**Kick-off: lifting platform mobile robot**

We are adding a robot that drives under a standing rack, lifts it and carries it away. Small factories and warehouses will order it from our catalogue. They have a fitter but no robot technician. Plan on 300 a year.

**Load and rack**
- Payload is 1000 kg. Its centre lies within 100 mm of the platform's middle and up to 900 mm above it.
- The racks exist: 1100 mm between legs, underside 320 mm above the floor, resting on two rails 800 mm apart and 40 mm wide. Keep 60 mm clear of each leg.
- Rack feet must rise at least 25 mm, within 8 s. The rack may turn with the robot.

**Driving**
- 1.4 m/s laden, 4 % ramps, 5 mm thresholds.
- Turns round within a 1650 mm circle.
- Stops within 1.8 m of noticing a person, from full speed, laden.
- Robot mass below 330 kg, because it shares goods lifts with its load.

**Power**
- Seven hours a charge at an average of 270 W.
- It docks itself to our 48 V, 40 A charger. The plug is spring-mounted and can shift to find its socket. It is an 80 mm round with flats 50 mm apart, centred 100 mm above the floor, with two sprung power pins 60 mm apart and a pilot pin between them. Allow 15 mm of error sideways and 7 mm in height.

**Use and safety**
- Dry indoor floors, IP20, ISO 3691-4.
- One person must be able to free a dead robot from under a rack.
- The customer's fitter must be able to change a battery while a rack rests on the robot.

**Cost and making**
- Unit cost, bought parts included: 15,000 euro. Dedicated tooling for the whole product: 25,000 euro.
- We are a sheet-metal and machine shop. Nothing longer than about a metre fits our milling machines, and we have nobody to scrape or hand-fit large frames.

The designer's answer:

## What the rack leaves me

The rails need support out to 840 mm, and the legs allow 980 mm. I take a body of 1300 × 920 mm, which the bumpers bring to 1330 × 952 mm. The plate's top lies at 290 mm, 30 mm under the rack, and a 60 mm stroke brings it to 350 mm.

Robot and load come to about 1300 kg. The lift moves the load and some 70 kg of platform, so 10.5 kN. Raised, the load's centre is 1250 mm above the floor, and that height governs braking.

## Turning and keeping grip

A driven pair 400 mm ahead of the middle would swing the far nose on a radius of 1085 mm, a circle over 2.1 m. I put the two driven wheels at mid-length, 700 mm apart, with a castor near each corner. The rounded outline then turns within 1460 mm over its bumpers.

Sprung drive wheels lose. They would need about 2 kN each for grip under full load, 4 kN together, but the empty robot weighs only 2.9 kN and would lift off its castors. Instead, a rocker on each side joins a drive wheel to a front castor. Its pivot lies 270 mm from the wheel and 225 mm from the castor, so the wheel takes about 225/495 = 45 % of the rocker's load, a little more or less as the castor swivels. Grip grows with payload, and no spring tilts the robot.

The frame stands on these pivots, 270 mm ahead of the middle, and on the rear castors. With the load 100 mm forward, the payload alone keeps the rear down up to 9.81 × 170/1140 = 1.46 m/s². The frame's own weight adds to that.

## Wheel drives

On a 4 % ramp with 2 % rolling drag, 1300 kg needs 765 N, or 38 N m a wheel. A 750 W servo gives 2.4 × 20 × 0.94 = 45 N m through a 20:1 planetary reducer, and 130 N m at peak. At 3000 rpm the 200 mm wheel runs at 1.57 m/s.

A safety stop is a watched ramp of 1.0 m/s². It needs 65 N m a wheel. The motor brakes alone give about 1600 N, or 1.2 m/s², and take work only if the ramp or supply fails.

Because the castors swivel, the drive wheels take every side force, up to about 1.5 kN where a tyre slides. At the pivot boss that is 1.5 kN × 248 mm = 372 N m across the arm. An 82 × 20 mm section sees 68 MPa; at 10 mm it would see 272 MPa before any twist. The arm is therefore 20 mm S355, plasma-cut because it is too thick for our laser. With twist I estimate 160 MPa, still to be tested. The boss is welded in at that section, so the weld's fatigue life has to be worked out too.

## Lifting from four points

A scissor starting at 10° needs 10.5/tan 10° = 60 kN from its actuator, and it fills the middle of the body. Four separately driven screws would need three more servos and electronic levelling. I choose four ball-screw jacks, 700 × 400 mm apart, joined by shafts and bevel boxes to one motor.

The ratio is 10:1 in the gearbox and 2:1 in each jack. With a 5 mm lead the platform rises at 3000/20 × 5/60 = 12.5 mm/s. The motor needs 10.5 kN × 5 mm/(2π × 20 × 0.8) = 0.5 N m. It could be smaller, but one servo type for all three axes saves a variant and a spare. The drive's current limit protects the jacks. Ball screws run back, so the motor's brake holds the load.

An offset load puts 0.25 × 1.58 = 39 % of the payload on one jack. With platform and braking that is about 5 kN, against a screw rating of 16.9 kN.

Side loads must stay off the nuts. Four 25 mm guide posts in self-aligning bushes take nearly all of them. The lift frame rests on 6 mm rubber cushions over the jack heads, which let it tilt and shift slightly.

## Accuracy without milling the chassis

The welded chassis is longer than our machines. At each end a milled aluminium base, 484 × 90 mm, carries two jacks and their bevel box at one height. It is levelled on three set screws, bedded in resin and screwed down. Jaw couplings take up the remaining error between the ends. The lift frame is only 784 × 480 mm, so its four seats are faced in one set-up.

## Plate, chassis and covers

The rails lie 160 mm outside the lift frame's tubes. A load 100 mm off centre puts 62 % on one rail, which bends a 15 mm plate at about 34 MPa over the tubes' 780 mm. In aluminium it weighs 47 kg. Steel of equal stiffness would be 10.4 mm thick and weigh 94 kg, which takes my mass tally to 344 kg.

The tooling budget rules out pressed covers and a cast chassis. The chassis is mostly laser-cut S355 of 4 to 10 mm, welded; the covers are 1.5 mm DC01, bent, rolled and welded. Housings are milled or turned from aluminium bar. Only the docking funnel and the stop-button cup are moulded, in PC-ABS: both have deep curved walls, and each is used twice.

Two safety scanners at opposite corners see all round through a slot 155 to 205 mm above the floor. One at each nose would leave the sides blind.

## Power, leads and docking

Two 25.6 V, 40 Ah lithium iron phosphate modules in series hold 2.05 kWh, one at each end. Power passes a fuse, an isolator and two contactors to three servo drives on an aluminium tray. Cables cross the chassis through rubber-trimmed windows, with slack at the rockers. Each lower cover keeps its own leads and plugs itself in as it slides on.

The funnel's mouth is 124 mm wide and 72 mm high, narrowing to 84 × 54 mm. The pilot contact sits 2 mm behind the power contacts' seats, so it makes last and breaks first, and power is on only while it is made.

## Assembly and service

Weld and coat the chassis. Fit castors and rockers, then bed the lift bases. The line shafts slide in lengthwise through the chassis walls. Jacks and boxes then drop in from above, because the couplings have half-shell hubs. Electrics, deck and lift frame follow. Each guide post is clamped where its bush has put it. Then come scanners, batteries, end covers, wheels and the plate.

To change a battery, the fitter removes the wheel hatches and two cover screws, slides the end cover off lengthwise, undoes the module's plugs and two screws and draws it out. The plate and rack stay. Gearmotors and wheels come out sideways through the hatches.

## Check against the brief

The stronger castors and the hand crank asked for below are still missing from the model that follows. It can't be released without them.

- **Payload 1000 kg:** missed at the castors, which are rated 400 kg, or 3.9 kN. In a laden reverse stop with the load towards its corner, a rear one takes 63 % of the payload's 6.1 kN on that pair and 0.4 kN of frame, about 4.3 kN. In a forward stop a front one trails, takes 270/455 = 59 % of its rocker's 6.2 kN and 0.2 kN more from braking and its own weight, and so stands right at its rating. All four must be rated 500 kg, or 4.9 kN. Whether such castors fit is to be checked, as the end walls let the floor's bays grow by only 4 mm in radius. Wheels and lift carry the load by calculation: a drive wheel takes at most about half its rocker's 6.2 kN, against a rating of 5.9 kN, and a jack 5 of 16.9 kN.
- **Leg clearance 60 mm:** met, 74 mm a side.
- **Feet up 25 mm within 8 s:** met in time, at about 5 s. The height isn't shown yet: 30 mm, less an estimated 2 to 3 mm of give, leaves only 2 mm to spare. The give of plate, cushions and tyres must be measured under an offset load. If it tops 5 mm, the stroke has to grow.
- **1.4 m/s and 4 % ramps:** met, 1.57 m/s forwards and 38 of 45 N m.
- **5 mm thresholds:** to be tested. Rolling, they should pass. From standstill the small front castors would need about 2.5 kN, more than the tyres grip. Stopped against one, the robot backs off and crosses it rolling, at a speed the test has to settle. Six standing points are also one too many for the two rockers, so tyres and frame must give a little.
- **1650 mm circle:** met, 1460 mm.
- **Stop within 1.8 m:** forwards 1.5 m, with 0.15 s to react, if the tyres grip. With the load 100 mm back they need about 0.4 on the level and 0.5 down a 4 % ramp. Where a test shows less, the controller must lower the speed. In reverse the drive wheels unload and need a grip of about 0.45. To be tested. Laden, the safety controller therefore holds reversing to 1.0 m/s: 1.8 m then takes only 1.0²/(2 × 1.65) = 0.3 m/s² on the level, with under a third of that grip. Down a 4 % ramp gravity adds 0.39 m/s², and it takes about two thirds, so the test belongs on a ramp too.
- **Mass 330 kg:** met. It is rated at 297 kg, my tally of assemblies, to be weighed.
- **Seven hours:** met with new cells, using 1.89 of 2.05 kWh at 270 W, if the supplier confirms that 92 % of the charge can be drawn. Once they have aged to 80 % it is 5.6 hours. A question for the buyer: must aged cells still give seven? That takes 1890/(0.92 × 0.8 × 51.2) = 50 Ah modules, and more room for them.
- **Docking error:** met, (124 − 80)/2 = 22 mm sideways for the 15 asked, and (72 − 50)/2 − 1 = 10 mm in height for 7. The charger's 40 A fills the modules in an hour, a rate their data sheet must allow.
- **Dead robot:** missed until the lift can be cranked by hand. A standby battery and a switch free the wheels or lower the lift. An empty platform may be too light to sink. To be tested. The lift must also get a hand crank that can be reached under a rack, close enough to the switch for one person to hold the motor's brake off while turning it; its place has to be worked out.
- **Battery change under a rack:** met. The module's top, 177 mm above the floor, passes under the band at 205 mm.
- **IP20 and ISO 3691-4:** to be assessed, the openings with the 12.5 mm probe and the test finger, and the stop, speed and lift functions for their performance levels.
- **Cost and tooling:** not costed, so both stay open until parts, assembly, moulds and welding jigs are priced at 300 a year against 15,000 and 25,000 euro. One servo type, laser-cut sheet and only two moulds serve them.

design.py (build123d, millimetres) builds the pieces and their assembly, and ends with product, the parts list, where each made piece names the folder of its shop programs. Its other words: bodies: what moves as one, the first standing still; joins: how the copies of a body hold; joints: a tree, each at 0 in the pose drawn; stops: copies that meet at the end of a range; couples: gears, screws, belts and cables; rolls: how it runs on the floor; cables: drawn only; order: each copy with the way it comes from, and how far; show: about six seconds of the product at work; along: threaded on before the wire is fixed; carries: the load of its use; yearly: how many are made in a year; spec: the ratings, loads, sizes and flows of such a product; drives: what moves each axis; tools: tool points with their payload. Part 1 of 5:

FILE: design.py
"""A mobile robot that drives under a rack and lifts it. x runs toward the docking end, the hatch side is -y."""
import math
from functools import cache

from build123d import *


# ---- Outline and layers
LENGTH, WIDTH = 1300, 920
NOSE = 210  # half width of the flat nose
FACET = 17.5  # angle of the facets beside the nose
CORNER_R = 100
GROUND_GAP, LEDGE_Z, BAND_Z, DECK_Z, PLATE_Z = 30, 155, 205, 250, 275
PLATE_T, PLATE_EDGE = 15, 1
STROKE = 60
SLOT_DEPTH, END_SLOT_DEPTH, CORE_CUT = 75, 145, 105  # the slot's wall stands behind the scanners' mirrors at sides and ends; its cut corners
SKIN, SEAM, LAND = 1.5, 0.5, 3  # cover sheet, gap round a hatch, room for a weld
EDGE_BREAK = 0.3  # ground off the cut edges that a hand meets, before they are coated
SIDE_Y, END_X = WIDTH / 2, LENGTH / 2
CORE_X, CORE_Y = END_X - END_SLOT_DEPTH, SIDE_Y - SLOT_DEPTH

# ---- Holes in the plate
EDGE_HOLE_X, EDGE_HOLE_Y = 400, 353
END_HOLE_X, END_HOLE_Y = 484, 200
RING_PCD, RING_HOLES = 190, 8
EYE_THREAD = 10  # the outer holes take a rack's fixtures, or eye bolts to lift the plate and to lift or tow the robot

# ---- What the skirt and band carry
HATCH_HALF, HATCH_TOP = 140, 234
HATCH_SCREW_X, HATCH_SCREW_Z, SLOT_SCREW_Z = 131, 125, 180
SERVICE_DOOR = (-388, -258, 75, 125)  # from x, to x, from z, to z
CHARGE_DOOR = (220, 300, 52, 132)
DOOR_R, FINGER_R = 5, 18
HINGE_IN, HINGE_BACK, HINGE_GAP = 5, 4.5, 1.5  # hinge axis from the window's edge and from the face
PANEL_X, PANEL_Z, PANEL_L, PANEL_H = 284, 110, 238, 44
BUTTON_PITCH, BUTTON_HOLE, PANEL_SCREW_X = 66, 22.2, 112
TRIM_Z = 105  # height of the lights, antennas and stop buttons
LIGHT_SIDE_X, LIGHT_FACET_Y, LIGHT_H, LIGHT_T, LIGHT_BACK = 478, 344, 13, 3, 9
FITTING_Y = 270  # antenna and stop button on the facets
ANTENNA_D, ANTENNA_L, ANTENNA_STUD, ANTENNA_THREAD = 46, 26, 16, 14
CUP_D, CUP_DEPTH, CUP_WALL, CUP_FLANGE, CUP_STUDS = 70, 24, 2.5, 80, 62
MOUTH_Z, MOUTH_R, MOUTH_HALF = 101, 62, 36  # the funnel's mouth: a circle with two flats
THROAT_DEPTH, THROAT_R, THROAT_HALF, FUNNEL_DEPTH = 27, 42, 27, 53
FUNNEL_WALL, FUNNEL_FLANGE, FUNNEL_STUDS = 3, (164, 92), (144, 68)
FUNNEL_R, THROAT_BEND = 1.5, 6  # inside radii at the funnel's corners and at its throat; the outside ones are a wall larger
CONTACT_Y, CONTACT, CONTACT_R, CONTACT_EDGE = 30, (12, 26, 14), 3, 1.5
CONTACT_CUP = (7, 1)  # the round seat of the charger's sprung pin
CONTACT_SPIGOT, CONTACT_WASHER, CAMERA_WASHER = (9, 14), (6.4, 18, 1.6), (5.3, 15, 2)  # ISO 7093 and DIN 7349 washers
PILOT, PILOT_SCREWS, PILOT_R, PILOT_EDGE = (30, 28, 11), 16, 8, 1
BUMPER_Z, BUMPER_H, BUMPER_T, BUMPER_X = 47, 26, 15, 463
CAP_X, CAP_TAB, CAP_H, CAP_T, CAP_SCREWS, CAP_LEAD_X = 410, 18, 30, 16, 14, 445
GRILLE_Y, GRILLE, GRILLE_SCREWS = 145, (80, 44), (68, 32)
SCANNER_X, SCANNER_Y = 518, 390  # the mirror's axis; the scan plane lies at z = 175
SCANNER_W, SCANNER_TOP, SCANNER_YELLOW, SCANNER_H, HOOD_D = 100, 240, 12, 80, 88
SCANNER_SCREWS, SCANNER_SCREW_Z = (-22, 22), 220
SEAT_T, SEAT_HALF, SEAT_TONGUE, SEAT_WINDOW, SCANNER_ARM_Z = 6, 78, (110, 17), (60, 14), 207  # the scanners' seats on the chassis
COVER_SIDE_X, COVER_FACET_Y, COVER_HALF, COVER_BACK = 465, 354, 95, 60
COVER_WINDOW, COVER_WINDOW_TOP = (22, 81), 236  # the window's edges, in degrees round the corner
COVER_SCREWS = [(u, s * w) for s in (1, -1) for u, w in ((-28, 70), (11, 70), (-3, 87))]
STUD_FLANGE, STUD_FLANGE_T = 9, 0.8  # weld studs behind the skirt
TAB_T, NUT_PITCH = 4, 30  # tapped tabs welded behind the skin
BRACKET_T, BRACKET_H, BRACKET_SCREW_W, AIMING = 3, 26, 66, 3  # the slots give this travel: 1.3 degrees of roll and 2 of pitch each way
LATCH_D, LATCH_L, LATCH_OUT, SLEEVE_D = 12, 50, 2.5, 18  # drill-in push latch and its holder
SLIDE_GAP = 1  # the lower covers slide out under the band

# ---- Chassis
FLOOR_T, WEB_T, WALL_T, LUG_T, PAD_T = 6, 5, 4, 8, 10
FLOOR_Z = GROUND_GAP + FLOOR_T
WEB_Y, WEB_FLANGE, WEB_BEND, WEB_TOP = 280, 35, 8, DECK_Z - SKIN
END_WALL_X, END_WALL_TOP = 400, 230
MID_WALL_X, MID_WALL_TOP, MID_WALL_FLANGE = 190, 160, 32
WHEEL_BAY, CASTOR_BAY_R, ARCH = 110, 88, 70
WINDOW_R, LONG_WINDOW, SMALL_WINDOW, WALL_WINDOW, TRAY_WINDOW = 15, (130, 50), (50, 60), (160, 66), (370, 66)  # cable windows
LONG_WINDOWS, SMALL_WINDOWS = [(-150, 190), (140, 190)], [(-340, 170), (-140, 105)]  # x, z in the webs
WALL_WINDOW_Y, END_WINDOW_Z, MID_WINDOW_Z, TRAY_WINDOW_Y = 150, 170, 95, 98
TRIM_T, TRIM_LIP = 1.5, 3
DECK_SCREWS = [(x, s * (WEB_Y - 23)) for s in (1, -1) for x in (-340, -110, 110, 340)]
PILLAR_D, PILLAR_SPIGOT, PILLAR_Y = 16, 8, 255  # two pillars on each end wall take a lower cover's screws
FORK_X, FORK_Y, FORK_NECK, FORK_GROOVE, FORK_HEAD = 170, 366, 10, 2, 4  # two grooved pillars take the forks of its ledge
DRAG_STRAP, DRAG_AT = (20, 3), (250, 60)

# ---- Wheels and rockers
WHEEL_D, WHEEL_W, TREAD, TRACK = 200, 50, 15, 700
AXLE_Z = WHEEL_D / 2
WHEEL_RATIO = 20
WHEEL_SEAT, WHEEL_WEB, WHEEL_PILOT, WHEEL_PCD = 36, 10, 40, 56  # the seat lies so far out from the rocker's face
ARM_Y, ARM_T, ARM_DOWN, ARM_UP = 290, 20, 32, 50  # the rockers take all side forces, as the castors swivel
ARM_EYE, ARM_WINDOW = (160, 136), (124, 94)  # the gearmotor draws out through this window and the wheel hatch
REDUCER_D, REDUCER_L, REDUCER_FLANGE, REDUCER_SCREWS, DOWEL = 90, 85, (100, 134, 10), (72, 114), (8, 30)
PIVOT_X, PIVOT_Z, PIVOT_D, PIVOT_PLAY = 270, 110, 25, 0.03  # f7; the frame stands on these pivots and on the rear castors
LUG_Y, LUG_FRONT = 355, 38  # the outer lug reaches so far before the pivot
BUSH_OD, BUSH_L, BUSH_FLANGE, BUSH_RIM = 28, 21.5, 35, 1.5
BOSS_D, BOSS_L = 45, LUG_Y - WEB_Y - 2 * BUSH_RIM - 0.6
PIN_L, KEEPER_T, KEEPER_BITE, KEEPER_DROP, KEEPER_SCREWS = LUG_Y - WEB_Y + 26, 4, 4, 22, 36
ROCKER_TRAVEL, BUFFER_X = 10, 370  # travel at the wheel; the front buffer catches the frame with its nose still 15 above the ground
BUFFER_D, BUFFER_H, BUFFER_STUD = 25, 15, 10
BLOCK, BLOCK_SCREWS, BLOCK_SCREW_UP = (60, 40, 25), 34, 12
CASTOR_X, CASTOR_Y, CASTOR_H = 495, 295, 110
CASTOR_D, CASTOR_W, CASTOR_GAP, CASTOR_TRAIL = 75, 24, 4, 40  # twin wheels, which roll round the swivel
CASTOR_PLATE, CASTOR_HOLES, CASTOR_WASHER = (94, 108, 5), (72, 85), (8.4, 16, 1.6)
PAD_TAIL, PAD_TIP, ARM_HEEL = 85, 6, 63  # from the swivel, a pad's forked tail reaches so far along its arm, and the arm keeps its full depth up to its heel
CASTOR_ARM_T = 10
RIB_REACH = 30  # a rocker's rib reaches so far each way under the pad
MOTOR_SIDE, MOTOR_PILOT, MOTOR_PCD, MOTOR_SHAFT, MOTOR_STUB, MOTOR_FLANGE = 80, 70, 90, 19, 32, 8  # 80 mm servo flange
MOTOR_L, BRAKE_L, ENCODER_L = 100, 32, 23
MOTOR_PLUGS = [(51, 14, -90), (48, -18, -158), (48, -4, -158)]  # mouths of the power and brake plug, and of the encoder's drive and safety channels

# ---- Lift
JACK_X, JACK_Y, GUIDE_X = 350, 200, 260
SHAFT_UP, SHAFT_D, SHAFT_PLAY = 45, 14, 0.02  # all lift shafts lie so high above the bases
BASE, BED_T = (90, 484, 13), 3  # a milled base carries two jacks and their bevel box, on a bed of resin
BASE_SCREWS, BASE_HOLE, BASE_WASHER = (56, 270), 10, (6.4, 17, 3)  # it shifts 2 each way under its DIN 7349 washers
LEVELLERS, LEVELLER_L = [(-30, 105), (30, 105), (0, -105)], 12
JACK_Z = FLOOR_Z + BED_T + BASE[2]
SHAFT_Z = JACK_Z + SHAFT_UP
GEARBOX_X, LIFT_RATIO, GEARBOX_NECK = -120, 10, 85
BOX, BOX_STUB, BOX_SINK = 80, 68, 6.5
COUPLING_D, COUPLING_L, COUPLING_GAP = 36, 56, 14  # the star lies in the gap between the shafts' ends
CLAMP_L, CLAMP_SLIT, CLAMP_SEAT, CLAMP_SCREWS = 20, 1, 6, 24
JOINT_AT = BOX_STUB + COUPLING_GAP / 2  # from a box's middle to its coupling's
JACK, JACK_H, JACK_R, JACK_SCREWS, JACK_ROOM = 84, 78, 6, 66, 68
FOOT_SINK, FOOT_RELIEF = (11, 7), 10  # counterbore for a foot screw, and the hole in the floor under the gearbox's
JACK_FLOOR, JACK_DRAIN, CUP_SEAT = 6, 38, 12
JACK_CAP_T, JACK_SPIGOT, JACK_CAP_HOLE = 10, 6, 36
THRUST = (20, 47, 15.25)  # taper roller bearing 30204, ISO 355
TOP_BEARING = (20, 42, 12)  # 6004-2RS, ISO 15
PINION_BEARING = (15, 32, 9)  # 6002-2RS, ISO 15
SEAT_PRESS, JOURNAL_PRESS = 0.02, 0.011  # outer rings sit tight in the aluminium (N7), inner rings on their shafts (m5)
SHIM = (20.1, 28, 0.5)  # DIN 988; picked at assembly: one sets the bevel wheel's mesh, one the screw's end play
MODULE, WHEEL_TEETH, PINION_TEETH, FACE_WIDTH, BACKLASH = 2, 30, 15, 11, 0.2
GEAR_FRONT, PINION_FRONT, PINION_BORE = 8, 21, 10  # from the cones' apex
CARRIER_SPIGOT, CARRIER_FROM, CARRIER_TO, CARRIER_FLANGE, CARRIER_T, CARRIER_PCD, CARRIER_HOLE = 40, 35, 70, 64, 8, 52, 27
CLIP_GROOVE, CLIP_SLOT = 14.3, 1.1  # DIN 471 15 x 1
PINION_CLIP, SCREW_CLIP = (CLIP_GROOVE, 1, 2.2, 3.6, 3.4, 1.7, 3.3), (19, 1.2, 2.6, 4, 4, 2, 3.6)  # DIN 471: groove, thickness, back, lug, lug width, hole, gap
SCREW_D, LEAD, SCREW_TOP = 25, 5, 266
NUT_D, NUT_L, NUT_FLANGE, NUT_T, NUT_FLATS, NUT_PCD = 40, 51, 62, 10, 48, 51  # DIN 69051
NUT_ANGLES = (0, 45, 135, 180, 225, 315)
HOOD_HALF, HOOD_L, HOOD_GAP = 29, 80, 3  # guards over the couplings
LONG_TUBE, CROSS_TUBE, MIDDLE_TUBE, VENT = (80, 60, 2.5), (40, 60, 2.5), (30, 30, 2), 4  # width, height, wall; the long tubes run over the jacks and guides
FRAME_X, FRAME_Y, FRAME_INSIDE = 392, JACK_Y + LONG_TUBE[0] / 2, JACK_Y - LONG_TUBE[0] / 2
TUBE_Z = PLATE_Z - LONG_TUBE[1]
TUBE_FLOOR = TUBE_Z + LONG_TUBE[2]
SPIDER_T, SPIDER_ARM, SPIDER_RING = 8, 44, 30
SPIDER_Z = PLATE_Z - SPIDER_T
LIFT_SEAT_W, LIFT_SEAT_T, LIFT_SEAT_STOCK = 76, 10, 12
LIFT_SEAT_Z = TUBE_Z - LIFT_SEAT_T
CUSHION_T, CUSHION_BORE = 6, 42  # rubber between jack head and frame: 5 kN/mm along the screw, but only 0.5 kN/mm across it and 2.6 N m a mrad of tilt
HEAD_D, HEAD_L, HEAD_PCD = 75, 40, 58
HEAD_Z = LIFT_SEAT_Z - CUSHION_T
NUT_Z = HEAD_Z - HEAD_L
SHOULDER, SHOULDER_HEAD, SHOULDER_THREAD = (8, 20), (13, 5.5), (6, 11)  # ISO 7379; it seats on the jack head, and clamps nothing
HEAD_HOLE, HEAD_SHIM = 10, (8.1, 14, 1.5)  # a head stays free to float 1 each way; the DIN 988 ring is picked so that it just touches
SCREW_WAY, HEAD_ACCESS = 30, 15
CAP_PLATE_T, POST_SLEEVE, SLEEVE_FLOOR = 3, (40, 34), 5  # caps and sleeves are the long tubes' bulkheads
APRON_H, APRON_GAP = 90, 2.5  # fully raised, the apron still reaches 5 below the deck's face
APRON_SCREW_X, APRON_SCREW_Y, APRON_SCREW_DOWN = 300, 120, 10
POST_D, SOCKET_D, SOCKET_L, SOCKET_DEPTH = 25, 50, 30, 24
SOCKET_BORE = POST_D - SHAFT_PLAY - SEAT_PRESS
POST_HOLE, POST_WASHER = 16, (10.5, 28, 4)  # a post shifts 3 each way to its bush before it is clamped, under a DIN 6340 washer
OVERRUN, RING_BORE = 2, 30  # a soft ring of this thickness meets the guide bush at each end of the stroke
GUIDE_D, GUIDE_L, GUIDE_FLANGE, GUIDE_T, GUIDE_SCREWS = 44, 40, 60, 8, 48
GUIDE_BALL, GUIDE_SLEEVE, GUIDE_MOUTH = 38, (29, 36), 32  # the sleeve swivels 3 degrees in its housing
GUIDE_TOP = LIFT_SEAT_Z - SOCKET_L - OVERRUN
POST_L = SOCKET_DEPTH + GUIDE_L + STROKE + 2 * OVERRUN
POST_Z = LIFT_SEAT_Z - SOCKET_L + SOCKET_DEPTH - POST_L
STOP_D, STOP_T = 42, 6
GUIDE_SHIM_T, SHELF_T, SHELF_HOLE = 2, 8, 46
SHELF_Z = GUIDE_TOP - GUIDE_T - GUIDE_SHIM_T
LEG_Y, CHEEK_X, CHEEK_WINDOW = 160, 33, 60  # a leg, two cheeks, the web and the shelf make a box under each guide
OUTRIGGER_X = (GUIDE_X - CHEEK_X, PIVOT_X + LUG_FRONT + LUG_T / 2)  # one at each end of a pivot's lug, the rear one in line with a cheek
SENSOR_Y, SENSOR_D, SENSOR_L, SENSOR_GAP, SENSOR_NUT = 100, 12, 55, 2, (17, 4)
SENSOR_LEG_W, SENSOR_SET, SENSED = 40, 5, 5  # a sensor is set 5 up or down in its slot, and confirms the last 5 of the stroke
FLAG_X, FLAG_T, FLAG_STEM, FLAG_EAR = 290, 3, (130, 150), (45, 30)  # the vane's face; its stem hangs 30 beside the sensors
VANE_Z, VANE_H, VANE_PAST = 110, 20, 12
FLAG_SCREWS, FLAG_SCREW_Z = (253, 273), 250
SENSOR_HEIGHTS = (VANE_Z - VANE_H / 2 + SENSED, VANE_Z + VANE_H / 2 + STROKE - SENSED)
KEY_SMALL, KEY_SHAFT, KEY_GEAR = (3, 10, 1.8, 1.4), (5, 16, 3, 2.3), (6, 14, 3.5, 2.8)  # DIN 6885 A: width, length, depth in shaft, in hub
KEY_FROM_END = 12

# ---- Electrics
# A battery module lies at each end, and slides out under the band once that cover is off. Its 7.3 litres hold eight cells of 148 x 40 x 97 in a row, and 60 for board and fuse
BATTERY, BATTERY_X, BATTERY_TRAY_T = (164, 396, 113), -488, 2
BATTERY_HUMP, HUMP_X = (40, 200, 26), 10  # its terminal box
BATTERY_FOOT, BATTERY_PIN, BATTERY_PIN_Y, BATTERY_PIN_Z = (22, 330, 3), (10, 14), 100, 100
TRAY, TRAY_T, TRAY_SCREWS = (440, 430), 5, (422, 200)
NAVIGATION_AT, TRAY_TONGUE = (287, -53), (120, 204)  # a tongue of the tray carries the navigation controller
WALL_UNIT_Z = 195
TRAY_Z = MID_WALL_TOP + TRAY_T
BOARD, BOARD_T, BOARD_R, BOARD_HOLES, BOARD_X, STANDOFF = (160, 100), 1.6, 3, (150, 90), -110, 8
EAR, EAR_T, PLUG_L = 12, 3, 12  # mounting ears and plugs of the bought units
INNER_PANEL_Y, INNER_PANEL_TOP, INNER_FOOT = -425, 138, 28
# Each lower cover plugs itself in as it slides on, behind the left wheel hatch: a docking frame of four modules, which has no hood and no glands
CONNECTOR_AT, CONNECTOR_HALF = (154, 402, 95), 16  # the socket's seat; each half stands so far before and behind its seat
CONNECTOR_FLANGE, CONNECTOR_BLOCK, CONNECTOR_SCREWS = (100, 42, 8), (64, 38), 86
INSERT, INSERTS = (14.6, 34.2), ("USB", "coaxial", "signal", "power")  # from the bottom up
CONNECTOR_NOSE, CONNECTOR_PIN, CONNECTOR_PINS = (56, 30, 10), (6, 22), (74, 26)
CONNECTOR_WINDOW, SOCKET_BRACKET, SOCKET_SLOTS, SOCKET_SET = (63, 39), (52, 36), (28, 25), 3  # the frames float 2 each way; the bracket's slots set how deep they mate

# ---- Metric threads: pitch, clearance hole, countersunk head of ISO 10642
PITCH = {3: 0.5, 4: 0.7, 5: 0.8, 6: 1, 8: 1.25, 10: 1.5}
CLEAR = {3: 3.4, 4: 4.5, 5: 5.5, 6: 6.6, 8: 9, 10: 11}
LOOSE = {3: 4, 4: 5.5, 5: 6.6}  # where a welded piece is screwed to another, and is set by eye
SUNK = 2.24
PILLAR_THREAD, POST_THREAD, JACK_THREAD, HEAD_THREAD, PINION_THREAD, CONTACT_THREAD, BLOCK_THREAD = 12, 20, 13, 14, 8, 10, 14  # depths of the blind threads
TAPPING_PILOT = 2.3

LOW = (Align.CENTER, Align.CENTER, Align.MIN)
HIGH = (Align.CENTER, Align.CENTER, Align.MAX)
X, Y, Z = Vector(1, 0, 0), Vector(0, 1, 0), Vector(0, 0, 1)
HALF_TURN = [Location(), Rot(0, 0, 180)]
SIDES = (1, -1)
QUARTERS = [(1, 1), (1, -1), (-1, -1), (-1, 1)]


# ======== Shared geometry
def sin(degrees):
    return math.sin(math.radians(degrees))


def cos(degrees):
    return math.cos(math.radians(degrees))


def tan(degrees):
    return math.tan(math.radians(degrees))


def facing(at, way, across=None):
    """A place whose z points that way."""
    return Location(Plane(origin=at, z_dir=way, x_dir=across))


def way_of(at):
    return at.z_axis.direction


def grid(dx, dy):
    return [(sx * dx / 2, sy * dy / 2) for sx, sy in QUARTERS]


def circle_of(pcd, count, start=0):
    return [(pcd / 2 * cos(start + 360 * k / count), pcd / 2 * sin(start + 360 * k / count)) for k in range(count)]


def between(x0, x1, y0, y1):
    """The corners of a rectangle given by its edges."""
    return [(x0, y0), (x1, y0), (x1, y1), (x0, y1)]


def opposite(points):
    return [(-x, -y) for x, y in points]


def nearest(things, point):
    return min(things, key=lambda thing: (thing.center() - Vector(point)).length)


def rims(part, *circles):
    """The circular edges round z with these (radius, z)."""
    return [e for e in part.edges().filter_by(GeomType.CIRCLE) if any(abs(e.radius - r) < 1e-3 and (e.arc_center - Vector(0, 0, z)).length < 1e-3 for r, z in circles)]


def facet_x(y):
    return END_X - (y - NOSE) * tan(FACET)


CORNER = (facet_x(SIDE_Y) - CORNER_R * tan(45 - FACET / 2), SIDE_Y - CORNER_R)  # centre of a corner's arc


@cache
def outline(inset=0.0):
    """The robot from above: two noses, four facets and four round corners."""
    nose = (END_X - inset, NOSE - inset * tan(FACET / 2))
    side = (facet_x(SIDE_Y) - inset * tan(45 - FACET / 2), SIDE_Y - inset)
    half = [(side[0], -side[1]), (nose[0], -nose[1]), nose, side]
    with BuildSketch() as sketch:
        Polygon(*half, *[(-x, -y) for x, y in half], align=None)
        fillet(sketch.vertices(), CORNER_R - inset)
    return sketch.sketch


def along_outline(edges, inset=0.0):
    rim = outline(inset).wire()
    return [e for e in edges if rim.distance_to((e.center().X, e.center().Y, 0)) < 1e-3]


def skin_edges(part, *seams):
    """A cover's cut edges on the robot's outline, but for small holes, and for the welds and bends at these heights."""
    def cut(edge):
        x, y, z = edge.center()
        rolled = any(math.dist((x, y), (v.X, v.Y)) < 1e-3 for v in outline().vertices())
        return not (rolled or edge.is_closed and edge.radius < BUTTON_HOLE or any(abs(z - seam) < 1e-3 for seam in seams))
    return [e for e in along_outline(part.edges()) if cut(e)]


def hem_inside(part):
    return along_outline(part.edges().group_by(Axis.Z)[0], SKIN)


def core(inset=0.0):
    """Corners of the slot's wall round the +x end."""
    x, y, cut = CORE_X - inset, CORE_Y - inset, CORE_CUT - inset * (1 - tan(22.5))
    return [(x - cut, -y), (x, cut - y), (x, y - cut), (x - cut, y)]


def corner_zone(side_x, facet_y, grow=0.0, side=1):
    """A patch over a corner at +x whose ends stand square to the side and to the facet."""
    out, along = Vector(cos(FACET), sin(FACET)), Vector(sin(FACET), -cos(FACET))
    end = Vector(facet_x(facet_y), facet_y) + along * grow
    points = [(side_x - grow, SIDE_Y + 30), (side_x - grow, SIDE_Y - 30), tuple(end - out * 30)[:2], tuple(end + out * 30)[:2], (END_X, SIDE_Y + 30)]
    return [(x, side * y) for x, y in points][::side]


def bent(line, t, r):
    """Section of a bent sheet: line runs along one face, the metal lies to its left, r is the inside radius."""
    line = [Vector(p) for p in line]
    lefts = [Z.cross((b - a).normalized()) for a, b in zip(line, line[1:])]
    other = [p + (a + b) * (t / (1 + a.dot(b))) for p, a, b in zip(line, [lefts[0], *lefts], [*lefts, lefts[-1]])]
    with BuildSketch() as section:
        Polygon(*line, *other[::-1], align=None)
        for p, q, a, b in zip(line[1:], other[1:], lefts, lefts[1:]):
            inner, outer = (q, p) if a.cross(b).Z > 0 else (p, q)
            fillet(nearest(section.vertices(), inner), r)
            fillet(nearest(section.vertices(), outer), r + t)
    return section.sketch


def tap_drill(d):
    return round(d - PITCH[d] + 0.01, 1)


@cache
def tapped(d, depth):
    """A blind thread running to -z, with its tap drill's run-out and point."""
    pilot, deep = tap_drill(d) / 2, depth + 3 * PITCH[d]
    with BuildPart() as hole:
        with BuildSketch(Plane.XZ):
            Polygon((0, 0), (0, -deep - pilot / tan(59)), (pilot, -deep), (pilot, -depth), (d / 2, -depth), (d / 2, 0), align=None)
        revolve(axis=Axis.Z)
    return hole.part


@cache
def key_seat(key, shaft):
    """A closed keyway along z, on the -x side of a shaft."""
    width, length, depth, _ = key
    with BuildPart() as seat:
        with BuildSketch(Plane.YZ.offset(depth - shaft / 2)):
            SlotOverall(length, width, rotation=90)
        extrude(amount=-width)
    return seat.part


def hub_slot(key, shaft):
    """Corners of a hub's keyway, on the -x side of its bore."""
    return between(-shaft / 2 - key[3], 0, -key[0] / 2 - 0.01, key[0] / 2 + 0.01)


# ======== Places that several pieces share
PLATE_HOLES = [(x, s * EDGE_HOLE_Y) for s in SIDES for x in (-EDGE_HOLE_X, 0, EDGE_HOLE_X)] + grid(2 * END_HOLE_X, 2 * END_HOLE_Y)
RING = circle_of(RING_PCD, RING_HOLES, 180 / RING_HOLES)
SCANNER_AT = Location((SCANNER_X, SCANNER_Y, 0), (0, 0, 45))
SCANNER_WALL = (CORE_X + CORE_Y - CORE_CUT - SCANNER_X - SCANNER_Y) * cos(45)  # the slot's wall, behind the mirror's axis
SEAT_FACE = SCANNER_WALL - 2 * SKIN
PILLARS = [(s * PILLAR_Y, SLOT_SCREW_Z) for s in SIDES]  # y, z
FORKS = [(FORK_X, s * FORK_Y) for s in SIDES]
STOP_AT, ANTENNA_AT = (facing((facet_x(FITTING_Y), s * FITTING_Y, TRIM_Z), (cos(FACET), s * sin(FACET), 0), (-s * sin(FACET), cos(FACET), 0)) for s in SIDES)
MOUTH_AT = facing((END_X - SKIN, 0, MOUTH_Z), X, Y)
GRILLE_AT = facing((CORE_X, GRILLE_Y, SLOT_SCREW_Z), X, Y)
PANEL_AT = facing((PANEL_X, SIDE_Y, PANEL_Z), Y, -X)
CAP_PLACES = [facing((sx * CAP_X, sy * SIDE_Y, BUMPER_Z), Y * sy, X * sx) for sx, sy in QUARTERS]
CAP_HOLES = [(CAP_TAB / 3, s * CAP_SCREWS / 2) for s in SIDES]
JACKS = [Location((sx * JACK_X, sy * JACK_Y, JACK_Z), (0, 0, -90 * sy)) for sx, sy in QUARTERS]  # x points along the pinion shaft
HEAD_HOLES = [(sx * JACK_X + s * HEAD_PCD / 2, sy * JACK_Y) for sx, sy in QUARTERS for s in SIDES]
GUIDES = grid(2 * GUIDE_X, 2 * JACK_Y)
GUIDE_HOLES = [(x + dx, y + dy) for x, y in GUIDES for dx, dy in grid(GUIDE_SCREWS, GUIDE_SCREWS)]
APRON_SIDE, APRON_END = [k * APRON_SCREW_X for k in (-1, 0, 1)], [s * APRON_SCREW_Y for s in SIDES]
APRON_HOLES = [*[facing((x, FRAME_Y, -APRON_SCREW_DOWN), Y) for x in APRON_SIDE], *[facing((FRAME_X, y, -APRON_SCREW_DOWN), X) for y in APRON_END]]  # of one half, from the frame's top
BEVEL_BOXES = [turn * Pos(JACK_X, 0, SHAFT_Z) for turn in HALF_TURN]
GEARBOX = Location((GEARBOX_X, 0, SHAFT_Z), (0, 0, 90))
FEET = [*JACKS, *[at * Pos(0, 0, -SHAFT_UP) for at in (*BEVEL_BOXES, GEARBOX)]]
FOOT_SCREWS, TOP_SCREWS = (grid(JACK_SCREWS, JACK_SCREWS)[k::2] for k in (0, 1))  # one diagonal holds a jack or box down, the other its cap or hood
FOOT_HOLES = [[tuple((at * Pos(x, y)).position)[:2] for x, y in FOOT_SCREWS] for at in FEET]
BASE_THREADS = [(x - JACK_X, y) for holes in FOOT_HOLES for x, y in holes if x > 0]
BASE_HOLES = [(s * (JACK_X + x), s * y) for s in SIDES for x, y in grid(*BASE_SCREWS)]
CONNECTORS = [facing((s * CONNECTOR_AT[0], *CONNECTOR_AT[1:]), X * s, Z) for s in SIDES]  # front, rear
SOCKET_FEET = [(s * (CONNECTOR_AT[0] - SOCKET_SLOTS[1]), CONNECTOR_AT[1] + k * SOCKET_SLOTS[0] / 2) for s in SIDES for k in SIDES]
REDUCER_HOLES, DOWEL_HOLES = grid(*REDUCER_SCREWS), [(0, s * REDUCER_SCREWS[1] / 2) for s in SIDES]
BUFFERS = [(x, top + ROCKER_TRAVEL * abs(x - PIVOT_X) / PIVOT_X + BUFFER_H) for x, top in ((0, AXLE_Z + ARM_EYE[1] / 2), (BUFFER_X, PIVOT_Z + ARM_UP))]  # x, and z of the block's underside
KEEPER_HOLES = [(PIVOT_X + s * KEEPER_SCREWS / 2, PIVOT_Z - KEEPER_DROP) for s in SIDES]
BATTERY_HOLES = [(BATTERY_X - BATTERY[0] / 2 - BATTERY_FOOT[0] + 10, s * (BATTERY_FOOT[1] / 2 - 15)) for s in SIDES]
SERVICE_X, CHARGE_X = sum(SERVICE_DOOR[:2]) / 2, sum(CHARGE_DOOR[:2]) / 2
INNER_FEET = {"service": (SERVICE_X, 160, 144), "charge": (CHARGE_X, 124, 108)}  # middle, width, screws apart
LATCHES = [(SERVICE_DOOR[1] - 12, SERVICE_DOOR[3] - 19), (CHARGE_DOOR[1] - 14, CHARGE_DOOR[2] + 10)]

# Bought units with two mounting ears: size, plugs (x, y on top, or x alone on the -y side) and the places of the copies
UNITS = {
    "Servo drive": ((150, 80, 38), [(x,) for x in range(-63, 64, 18)], [Location((110, 175, TRAY_Z)), Location((110, -175, TRAY_Z), (0, 0, 180)), Location((-110, -175, TRAY_Z), (0, 0, 180))]),
    "Safety controller": ((150, 70, 32), [(x, y) for y in (-20, 20) for x in range(-63, 64, 18)], [Location((110, 0, TRAY_Z))]),
    "Radio": ((100, 70, 28), [(x,) for x in (-30, 0, 30)], [Location((-130, 175, TRAY_Z))]),
    "Navigation controller": ((170, 118, 42), [(x, y) for y in (-40, 0) for x in range(-60, 61, 30)], [Location((*NAVIGATION_AT, TRAY_Z), (0, 0, -90))]),
    "Speaker": ((70, 60, 40), [(20, 20)], [facing((END_WALL_X + WALL_T, 0, WALL_UNIT_Z), X, Y)]),
    "Contactor": ((54, 54, 60), [(x, y) for y in (-10, 10) for x in (-10, 10)], [Location((-155, -320, FLOOR_Z), (0, 0, 180)), Location((-245, -320, FLOOR_Z)), Location((130, 200, FLOOR_Z), (0, 0, -90))]),
    "Precharge relay": ((70, 40, 36), [(-10, 0), (10, 0)], [Location((130, -200, FLOOR_Z))]),
    "Fuse": ((70, 30, 32), [(-20, 0), (20, 0)], [Location((-165, -415, FLOOR_Z))]),
    "Bus block": ((90, 76, 30), [(x, y) for y in (-25, 0, 25) for x in range(-30, 31, 20)], [Location((-265, -90, FLOOR_Z), (0, 0, 90))]),
    "Converter": ((160, 64, 44), [(-60, 0), (60, 0)], [Location((-282, 318, FLOOR_Z))]),
    "Brake resistor": ((100, 40, 22), [(30, 0)], [Location((-260, 95, FLOOR_Z), (0, 0, 90))]),
    "Standby battery": ((110, 60, 50), [(35, 0)], [facing((-END_WALL_X - WALL_T, 0, WALL_UNIT_Z), -X, -Y)]),
}
# Bought units behind the two doors: body, hole in the panel, screws apart, middle (x, z)
PANEL_UNITS = {
    "Isolator": ((56, 50, 45), 32, 46, (SERVICE_X - 26, 100)),
    "Release switch": ((34, 28, 30), 18, 26, (SERVICE_X + 22, 94)),
    "Service socket": ((34, 28, 30), 18, 26, (CHARGE_X - 12, 64)),
    "Charge socket": ((58, 40, 40), 36, 48, (CHARGE_X, 100)),
}
EAR_SCREWS = [at * Pos(s * (size[0] + EAR) / 2, 0, EAR_T) for size, _, places in UNITS.values() for at in places for s in SIDES]


def carrier(at):
    """What a unit, or one of its screws, stands on."""
    return "wall" if abs(way_of(at).Z) < 0.5 else "floor" if at.position.Z < MID_WALL_TOP else "tray"


def ear_holes(on):
    return [tuple(at.position)[1:] if on == "wall" else tuple(at.position)[:2] for at in EAR_SCREWS if carrier(at) == on]


def inner_feet(which):
    x, _, apart = INNER_FEET[which]
    return [(x + s * apart / 2, INNER_PANEL_Y + INNER_FOOT - 8) for s in SIDES]


# ======== Plate and lift frame
def top_plate_blank():
    with BuildPart() as plate:
        extrude(outline(), PLATE_T)
        with Locations(*PLATE_HOLES):
            Hole(EYE_THREAD / 2)
        with Locations(*[(x, y, PLATE_T) for x, y in RING]):
            CounterSinkHole(CLEAR[8] / 2, 8 * SUNK / 2, counter_sink_angle=90)
    return plate.part


def make_top_plate():
    blank = top_plate_blank()
    with BuildPart() as plate:
        add(blank)
        chamfer(plate.faces().sort_by(Axis.Z)[-1].outer_wire().edges(), PLATE_EDGE)
        chamfer(plate.faces().sort_by(Axis.Z)[0].outer_wire().edges(), EDGE_BREAK)
        chamfer([e for e in plate.edges().group_by(Axis.Z)[-1] if e.is_closed and e.radius == EYE_THREAD / 2], EDGE_BREAK)
    return plate.part


def make_lift_spider():
    """A ring for the plate's screws, welded onto the middle tube"""
    with BuildPart() as spider:
        with BuildSketch() as plan:
            Rectangle(SPIDER_ARM, 2 * (FRAME_INSIDE - 2 * LAND))
            Circle((RING_PCD + SPIDER_RING) / 2)
            fillet([v for v in plan.vertices() if abs(v.Y) > RING_PCD / 2], 5)
            Circle((RING_PCD - SPIDER_RING) / 2, mode=Mode.SUBTRACT)
            with Locations(*RING):
                Circle(8 / 2, mode=Mode.SUBTRACT)
        extrude(amount=SPIDER_T)
    return spider.part


def make_lift_apron():
    """Two of these wall the lift frame in and slide through the deck, so that no hand gets under the frame"""
    with BuildPart() as apron:
        with BuildSketch(Plane.XY.offset(-SEAM)):
            add(bent([(-FRAME_X - SKIN, FRAME_Y), (FRAME_X, FRAME_Y), (FRAME_X, SEAM - FRAME_Y)], SKIN, SKIN))
        extrude(amount=SEAM - APRON_H)
        with Locations(*APRON_HOLES):
            Cylinder(CLEAR[4] / 2, SKIN, align=LOW, mode=Mode.SUBTRACT)
    return apron.part


def frame_tube(section, length, holes):
    """Lies along x with its top on z = 0; each hole, given as place and diameter, goes through one wall."""
    wide, high, wall = section
    with BuildPart() as tube:
        with BuildSketch(Plane.YZ), Locations((0, -high / 2)):
            RectangleRounded(wide, high, 2 * wall)
            RectangleRounded(wide - 2 * wall, high - 2 * wall, wall, mode=Mode.SUBTRACT)
        extrude(amount=length / 2, both=True)
        for at, d in holes:
            with Locations(at):
                Hole(d / 2, wall)
    return tube.part


TUBE_WAYS = [  # along a long tube: x, hole in its top, hole in its bottom
    *[(s * GUIDE_X, POST_SLEEVE[0] + 0.5, POST_HOLE) for s in SIDES], *[(s * JACK_X, SCREW_WAY, SCREW_WAY) for s in SIDES], *[(x, HEAD_ACCESS, HEAD_HOLE) for x, y in HEAD_HOLES if y > 0],
]
LONG_TUBE_HOLES = [
    *[(facing((x, 0, 0), Z), d) for x, d, _ in TUBE_WAYS], *[(facing((x, 0, -LONG_TUBE[1]), -Z), d) for x, _, d in TUBE_WAYS],
    *[(facing((x, LONG_TUBE[0] / 2, -APRON_SCREW_DOWN), Y), 4) for x in APRON_SIDE], *[(facing((x, -LONG_TUBE[0] / 2, FLAG_SCREW_Z - PLATE_Z), -Y), 5) for x in FLAG_SCREWS],
]
CROSS_TUBE_HOLES = [(facing((x, CROSS_TUBE[0] / 2, -APRON_SCREW_DOWN), Y), 4) for x in APRON_END]  # they also vent it for welding
MIDDLE_TUBE_HOLES = [(facing((0, 0, -MIDDLE_TUBE[1]), -Z), VENT)]


def make_long_tube():
    """The plate lies on it, and two jacks and two posts stand under its middle; its ends clear the apron's bends"""
    return frame_tube(LONG_TUBE, 2 * (FRAME_X - 2), LONG_TUBE_HOLES)


def make_cross_tube():
    """Keeps the long tubes from twisting"""
    return frame_tube(CROSS_TUBE, 2 * FRAME_INSIDE, CROSS_TUBE_HOLES)


def make_middle_tube():
    return frame_tube(MIDDLE_TUBE, 2 * FRAME_INSIDE, MIDDLE_TUBE_HOLES)


def make_tube_cap():
    """Welded into a long tube's end, where it keeps the section square over the jack"""
    wide, high, wall = LONG_TUBE
    with BuildPart() as cap:
        with BuildSketch():
            RectangleRounded(wide - 2 * wall, high - 2 * wall, wall)
        extrude(amount=-CAP_PLATE_T)
    return cap.part


def make_post_sleeve():
    """Stands in a long tube, welded flush into its top and clamped to its bottom by the post's screw: the post's moment goes into all four walls"""
    with BuildPart() as sleeve:
        Cylinder(POST_SLEEVE[0] / 2, PLATE_Z - TUBE_FLOOR, align=LOW)
        with Locations((0, 0, SLEEVE_FLOOR)):
            Cylinder(POST_SLEEVE[1] / 2, LONG_TUBE[1], align=LOW, mode=Mode.SUBTRACT)
        Hole(POST_HOLE / 2)
    return sleeve.part


def lift_seat_plan():
    apart = JACK_X - GUIDE_X
    with BuildSketch() as plan:
        with Locations((-apart / 2, 0)):
            SlotCenterToCenter(apart, LIFT_SEAT_W)
        Circle(SCREW_WAY / 2, mode=Mode.SUBTRACT)
        with GridLocations(HEAD_PCD, 0, 2, 1):
            Circle(HEAD_HOLE / 2, mode=Mode.SUBTRACT)
        with Locations((-apart, 0)):
            Circle(POST_HOLE / 2, mode=Mode.SUBTRACT)
    return plan.sketch


def make_lift_seat():
    """Takes a jack at x = 0, and a post. The four are the lowest faces of the welded frame, and are faced in one set-up"""
    with BuildPart() as seat:
        extrude(lift_seat_plan(), -LIFT_SEAT_T)
    return seat.part


def make_seat_cushion():
    """Of 60 Shore A. It lets the frame tilt and shift on a jack, so that the ball nut bears only the lifting force"""
    with BuildPart() as cushion:
        with BuildSketch():
            Circle(HEAD_D / 2)
            Circle(CUSHION_BORE / 2, mode=Mode.SUBTRACT)
            with GridLocations(0, HEAD_PCD, 1, 2):
                Circle(SHOULDER[0] / 2 + 0.25, mode=Mode.SUBTRACT)
        extrude(amount=CUSHION_T)
    return cushion.part


def make_post_socket():
    """A cup whose floor stops the pressed-in post; its back is clamped on the frame's faced seat"""
    with BuildPart() as socket:
        Cylinder(SOCKET_D / 2, SOCKET_L, align=LOW)
        Cylinder(SOCKET_BORE / 2, SOCKET_DEPTH, align=LOW, mode=Mode.SUBTRACT)
        Hole(CLEAR[10] / 2)
        chamfer(rims(socket, (SOCKET_BORE / 2, 0), (SOCKET_D / 2, 0)), 1)
    return socket.part


def make_guide_post():
    with BuildPart() as post:
        Cylinder((POST_D - SHAFT_PLAY) / 2, POST_L, align=LOW)
        chamfer(post.edges().filter_by(GeomType.CIRCLE), 1)
        with Locations(Pos(0, 0, POST_L)):
            add(tapped(10, POST_THREAD), mode=Mode.SUBTRACT)
        with Locations(Rot(180, 0, 0)):
            add(tapped(8, POST_THREAD), mode=Mode.SUBTRACT)
    return post.part


def make_stop_washer():
    """Meets the guide bush past the top of the stroke"""
    with BuildPart() as washer:
        Cylinder(STOP_D / 2, STOP_T, align=LOW)
        Hole(CLEAR[8] / 2)
    return washer.part


def make_guide_shim():
    """Cut from 0.5 to 4 thick, and picked so that the four bushes stop the frame at one height"""
    with BuildPart() as shim:
        with BuildSketch():
            RectangleRounded(GUIDE_FLANGE, GUIDE_FLANGE, 4)
            Circle(SHELF_HOLE / 2, mode=Mode.SUBTRACT)
            with GridLocations(GUIDE_SCREWS, GUIDE_SCREWS, 2, 2):
                Circle(CLEAR[6] / 2, mode=Mode.SUBTRACT)
        extrude(amount=GUIDE_SHIM_T)
    return shim.part


def make_sensor_flag():
    """Hangs from the lift frame. Its vane is the only metal that comes within 15 of a limit sensor's face"""
    tip, back, (near, far) = SENSOR_Y - VANE_PAST, FLAG_X + FLAG_T, FLAG_STEM
    low, high, ear, top = VANE_Z - VANE_H / 2, VANE_Z + VANE_H / 2, FLAG_SCREW_Z - FLAG_EAR[1] / 2, FLAG_SCREW_Z + FLAG_EAR[1] / 2
    with BuildPart() as flag:
        with BuildSketch(Plane.XY.offset(low)):
            add(bent([(back, tip), (back, FRAME_INSIDE), (FLAG_X - FLAG_EAR[0], FRAME_INSIDE)], FLAG_T, FLAG_T))
        extrude(amount=top - low)
        with BuildSketch(Plane.YZ.offset(back)) as side:
            Polygon((tip, low), (far, low), (far, ear), (FRAME_INSIDE, ear), (FRAME_INSIDE, top), (near, top), (near, high), (tip, high), align=None)
            fillet([v for v in side.vertices() if v.X < FRAME_INSIDE - 1], 2)
        extrude(amount=-FLAG_T - FLAG_EAR[0], mode=Mode.INTERSECT)
        with Locations(*[facing((x, FRAME_INSIDE, FLAG_SCREW_Z), Y) for x in FLAG_SCREWS]):
            Hole(CLEAR[5] / 2, FLAG_T)
    return flag.part


# ======== Screw jacks
def make_lift_base():
    """Its milled top lines up two jacks and their bevel box. It is levelled on three set screws, bedded in resin and screwed down, so the chassis stays as welded."""
    with BuildPart() as base:
        Box(*BASE, align=HIGH)
        for places, d in ((BASE_THREADS, 6), (LEVELLERS, 8), (grid(*BASE_SCREWS), BASE_HOLE)):
            with Locations(*places):
                Hole(d / 2)
    return base.part


def make_jack_housing():
    with BuildPart() as housing:
        with BuildSketch():
            RectangleRounded(JACK, JACK, JACK_R)
        extrude(amount=JACK_H)
        with Locations((0, 0, JACK_FLOOR + CUP_SEAT)):
            Cylinder(JACK_ROOM / 2, JACK_H, align=LOW, mode=Mode.SUBTRACT)
            Cylinder((THRUST[1] - SEAT_PRESS) / 2, CUP_SEAT, align=HIGH, mode=Mode.SUBTRACT)
        Hole(JACK_DRAIN / 2)
        chamfer(rims(housing, (JACK_ROOM / 2, JACK_H)), 0.5)
        side = facing((JACK / 2, 0, SHAFT_UP), X, Z)
        with Locations(side):
            Cylinder(CARRIER_SPIGOT / 2, JACK / 2, align=HIGH, mode=Mode.SUBTRACT)
            Cone(CARRIER_SPIGOT / 2, CARRIER_SPIGOT / 2 + 0.5, 0.5, align=HIGH, mode=Mode.SUBTRACT)
            with PolarLocations(CARRIER_PCD / 2, 4, 45):
                Cylinder(5 / 2, JACK / 2 - 15, align=HIGH, mode=Mode.SUBTRACT)
        with Locations(*[(x, y, JACK_H) for x, y in TOP_SCREWS]):
            add(tapped(6, JACK_THREAD), mode=Mode.SUBTRACT)
        with Locations(*FOOT_SCREWS):
            Hole(CLEAR[6] / 2)
    return housing.part


def make_jack_cap():
    with BuildPart() as cap:
        with BuildSketch():
            RectangleRounded(JACK, JACK, JACK_R)
        extrude(amount=JACK_CAP_T)
        Cylinder(JACK_ROOM / 2 - SHAFT_PLAY, JACK_SPIGOT, align=HIGH)
        with Locations((0, 0, -JACK_SPIGOT)):
            Cylinder((TOP_BEARING[1] - SEAT_PRESS) / 2, TOP_BEARING[2], align=LOW, mode=Mode.SUBTRACT)
        Hole(JACK_CAP_HOLE / 2)
        with Locations(*TOP_SCREWS):
            Hole(CLEAR[6] / 2)
        with Locations(*[(x, y, JACK_CAP_T) for x, y in FOOT_SCREWS]):
            CounterBoreHole(CLEAR[6] / 2, FOOT_SINK[0] / 2, FOOT_SINK[1])
        chamfer(rims(cap, (JACK_ROOM / 2 - SHAFT_PLAY, -JACK_SPIGOT), ((TOP_BEARING[1] - SEAT_PRESS) / 2, -JACK_SPIGOT)), 0.5)
    return cap.part


SPACER_D, SPACER_BORE, SPACER_L = 26, 20.2, JACK_H - JACK_SPIGOT - SHAFT_UP + GEAR_FRONT - SHIM[2]


def make_jack_spacer():
    with BuildPart() as spacer:
        Cylinder(SPACER_D / 2, SPACER_L, align=LOW)
        Hole(SPACER_BORE / 2)
        chamfer(rims(spacer, (SPACER_BORE / 2, SPACER_L)), 0.5)
    return spacer.part


def make_pinion_carrier():
    """Holds the pinion shaft's two bearings; z runs out from the cones' apex."""
    bore, wide = (PINION_BEARING[1] - SEAT_PRESS) / 2, PINION_BEARING[2]
    with BuildPart() as carrier:
        with Locations((0, 0, CARRIER_FROM)):
            Cylinder(CARRIER_SPIGOT / 2 - SHAFT_PLAY, CARRIER_TO - CARRIER_FROM, align=LOW)
        with Locations((0, 0, JACK / 2)):
            Cylinder(CARRIER_FLANGE / 2, CARRIER_T, align=LOW)
        Cylinder(bore, JACK / 2 + wide, align=LOW, mode=Mode.SUBTRACT)
        with Locations((0, 0, CARRIER_TO)):
            Cylinder(bore, wide, align=HIGH, mode=Mode.SUBTRACT)
            Hole(CARRIER_HOLE / 2)
            with PolarLocations(CARRIER_PCD / 2, 4, 45):
                Hole(CLEAR[5] / 2)
        chamfer(rims(carrier, *[(r, z) for r in (bore, CARRIER_SPIGOT / 2 - SHAFT_PLAY) for z in (CARRIER_FROM, CARRIER_TO)]), 0.5)
    return carrier.part


PINION_END, PINION_SHAFT_END, JOURNAL_END = PINION_FRONT + 0.5, JACK_Y - BOX_STUB - COUPLING_GAP, CARRIER_TO + 3
PINION_JOURNAL = PINION_BEARING[0] + JOURNAL_PRESS
PINION_KEY_Z, COUPLING_KEY_Z = (PINION_END + JACK / 2) / 2 + 3, PINION_SHAFT_END - KEY_FROM_END

def make_pinion_shaft():
    with BuildPart() as shaft:
        for d, z0, z1 in ((PINION_BORE - SHAFT_PLAY, PINION_END, JACK / 2), (PINION_JOURNAL, JACK / 2, JOURNAL_END), (SHAFT_D - SHAFT_PLAY, JOURNAL_END, PINION_SHAFT_END)):
            with Locations((0, 0, z0)):
                Cylinder(d / 2, z1 - z0, align=LOW)
        chamfer(rims(shaft, ((PINION_BORE - SHAFT_PLAY) / 2, PINION_END), (PINION_JOURNAL / 2, JACK / 2), ((SHAFT_D - SHAFT_PLAY) / 2, PINION_SHAFT_END)), 0.5)
        with BuildSketch(Plane.XY.offset(CARRIER_TO)):
            Circle(PINION_BEARING[0])
            Circle(CLIP_GROOVE / 2, mode=Mode.SUBTRACT)
        extrude(amount=CLIP_SLOT, mode=Mode.SUBTRACT)
        with Locations((0, 0, PINION_KEY_Z)):
            add(key_seat(KEY_SMALL, PINION_BORE), mode=Mode.SUBTRACT)
        with Locations((0, 0, COUPLING_KEY_Z)):
            add(key_seat(KEY_SHAFT, SHAFT_D), mode=Mode.SUBTRACT)
        with Locations(facing((0, 0, PINION_END), -Z)):
            add(tapped(4, PINION_THREAD), mode=Mode.SUBTRACT)
    return shaft.part


NUT_HOLES = [(NUT_PCD / 2 * cos(a), NUT_PCD / 2 * sin(a)) for a in NUT_ANGLES]
SHOULDER_HOLES = circle_of(HEAD_PCD, 2, 90)


def make_jack_head():
    """Stands on the ball nut's flange and carries the lift frame's cushion."""
    with BuildPart() as head:
        Cylinder(HEAD_D / 2, HEAD_L, align=LOW)
        Hole(NUT_D / 2)
        chamfer(rims(head, (NUT_D / 2, 0)), 0.5)
        with Locations(*[facing((x, y, 0), -Z) for x, y in NUT_HOLES], *[Pos(x, y, HEAD_L) for x, y in SHOULDER_HOLES]):
            add(tapped(6, HEAD_THREAD), mode=Mode.SUBTRACT)
    return head.part


LINE_LENGTHS = [JACK_X - s * GEARBOX_X - 2 * (BOX_STUB + COUPLING_GAP) for s in SIDES]


def line_shaft(length):
    with BuildPart() as shaft:
        Cylinder((SHAFT_D - SHAFT_PLAY) / 2, length, align=LOW)
        chamfer(shaft.edges().filter_by(GeomType.CIRCLE), 0.5)
        with Locations((0, 0, KEY_FROM_END), (0, 0, length - KEY_FROM_END)):
            add(key_seat(KEY_SHAFT, SHAFT_D), mode=Mode.SUBTRACT)
    return shaft.part


def make_long_shaft():
    return line_shaft(LINE_LENGTHS[0])


def make_short_shaft():
    return line_shaft(LINE_LENGTHS[1])


HOOD_FRONT = -BOX / 2 - 3.5 - SKIN  # from the bevel box's middle


def make_jack_hood():
    """Lies on a bevel box and, with the end wall, closes off the couplings and pinion carriers of its two jacks."""
    with BuildPart() as hood:
        with BuildSketch(Plane.XZ):
            add(bent([(HOOD_FRONT + SKIN, HOOD_GAP - SHAFT_UP), (HOOD_FRONT + SKIN, BOX / 2), (END_WALL_X - JACK_X - HOOD_GAP, BOX / 2)], SKIN, SKIN))
        extrude(amount=JACK_Y - JACK / 2 - 1, both=True)
        with BuildSketch(Plane.YZ.offset(HOOD_FRONT)):
            with Locations((0, HOOD_HALF - 1)):
                RectangleRounded(2 * HOOD_HALF - 2, 2 * SHAFT_UP, 3, align=(Align.CENTER, Align.MAX))
        extrude(amount=SKIN, mode=Mode.SUBTRACT)
        with Locations((0, 0, BOX / 2 + SKIN)), Locations(*TOP_SCREWS):
            Hole(CLEAR[6] / 2, SKIN)
    return hood.part


def make_shaft_hood():
    """Welded to the jack hood, over the line shaft's coupling."""
    with BuildPart() as hood:
        with BuildSketch(Plane.YZ.offset(HOOD_FRONT)):
            add(bent([(-HOOD_HALF, -HOOD_HALF), (-HOOD_HALF, HOOD_HALF), (HOOD_HALF, HOOD_HALF), (HOOD_HALF, -HOOD_HALF)], SKIN, SKIN))
        extrude(amount=-HOOD_L)
    return hood.part


def make_line_hood():
    """Lies on the lift's gearbox, and covers its couplings and the long shaft from mid wall to mid wall."""
    half, low, end = BOX / 2 + 3, FLOOR_Z + 8 - SHAFT_Z, MID_WALL_X - HOOD_GAP
    with BuildPart() as hood:
        with BuildSketch(Plane.YZ):
            add(bent([(-half, low), (-half, BOX / 2), (half, BOX / 2), (half, low)], SKIN, SKIN))
        extrude(amount=end, both=True)
        with BuildSketch():
            Polygon(*between(-end, GEARBOX_X + half + HOOD_GAP, -BOX, 2 * SKIN - half), align=None)  # the motor's side stays open
        extrude(amount=BOX, both=True, mode=Mode.SUBTRACT)
        with Locations(GEARBOX * Pos(0, 0, BOX / 2 + SKIN - SHAFT_Z)), Locations(*TOP_SCREWS):
            Hole(CLEAR[6] / 2, SKIN)
    return hood.part


# ======== Chassis, welded
def make_floor():
    with BuildPart() as floor:
        with BuildSketch():
            add(outline(2 * SKIN))
            with GridLocations(0, 2 * (WEB_Y + 5 + 100), 1, 2):
                RectangleRounded(2 * WHEEL_BAY, 200, 15, mode=Mode.SUBTRACT)
            with GridLocations(2 * CASTOR_X, 2 * CASTOR_Y, 2, 2):
                Circle(CASTOR_BAY_R, mode=Mode.SUBTRACT)
            with GridLocations(-2 * BATTERY_X, 0, 2, 1):
                RectangleRounded(BATTERY[0] - 30, BATTERY[1] - 40, 15, mode=Mode.SUBTRACT)  # closed by the batteries' trays
            with Locations(*ear_holes("floor")):
                Circle(4 / 2, mode=Mode.SUBTRACT)
            with Locations(*BATTERY_HOLES, *opposite(BATTERY_HOLES), *inner_feet("service"), *inner_feet("charge"), *SOCKET_FEET, DRAG_AT):
                Circle(5 / 2, mode=Mode.SUBTRACT)
            with Locations(*BASE_HOLES):
                Circle(6 / 2, mode=Mode.SUBTRACT)
            with Locations(*FORKS, *opposite(FORKS)):
                Circle(PILLAR_SPIGOT / 2 + 0.1, mode=Mode.SUBTRACT)
            with Locations(*FOOT_HOLES[-1]):
                Circle(FOOT_RELIEF / 2, mode=Mode.SUBTRACT)
        extrude(amount=FLOOR_T)
        chamfer(floor.edges().group_by(Axis.Z)[0], EDGE_BREAK)
    return floor.part


LIFT_PAD = (JACK, BASE[0], JACK_Z - FLOOR_Z)


def make_lift_pad():
    """Carries the lift's gearbox, and gives the bases their height. It stays as welded: each line shaft has a jaw coupling at both ends, which takes 1 degree."""
    with BuildPart() as pad:
        Box(*LIFT_PAD, align=HIGH)
        with Locations(*FOOT_SCREWS):
            Hole(6 / 2)
    return pad.part
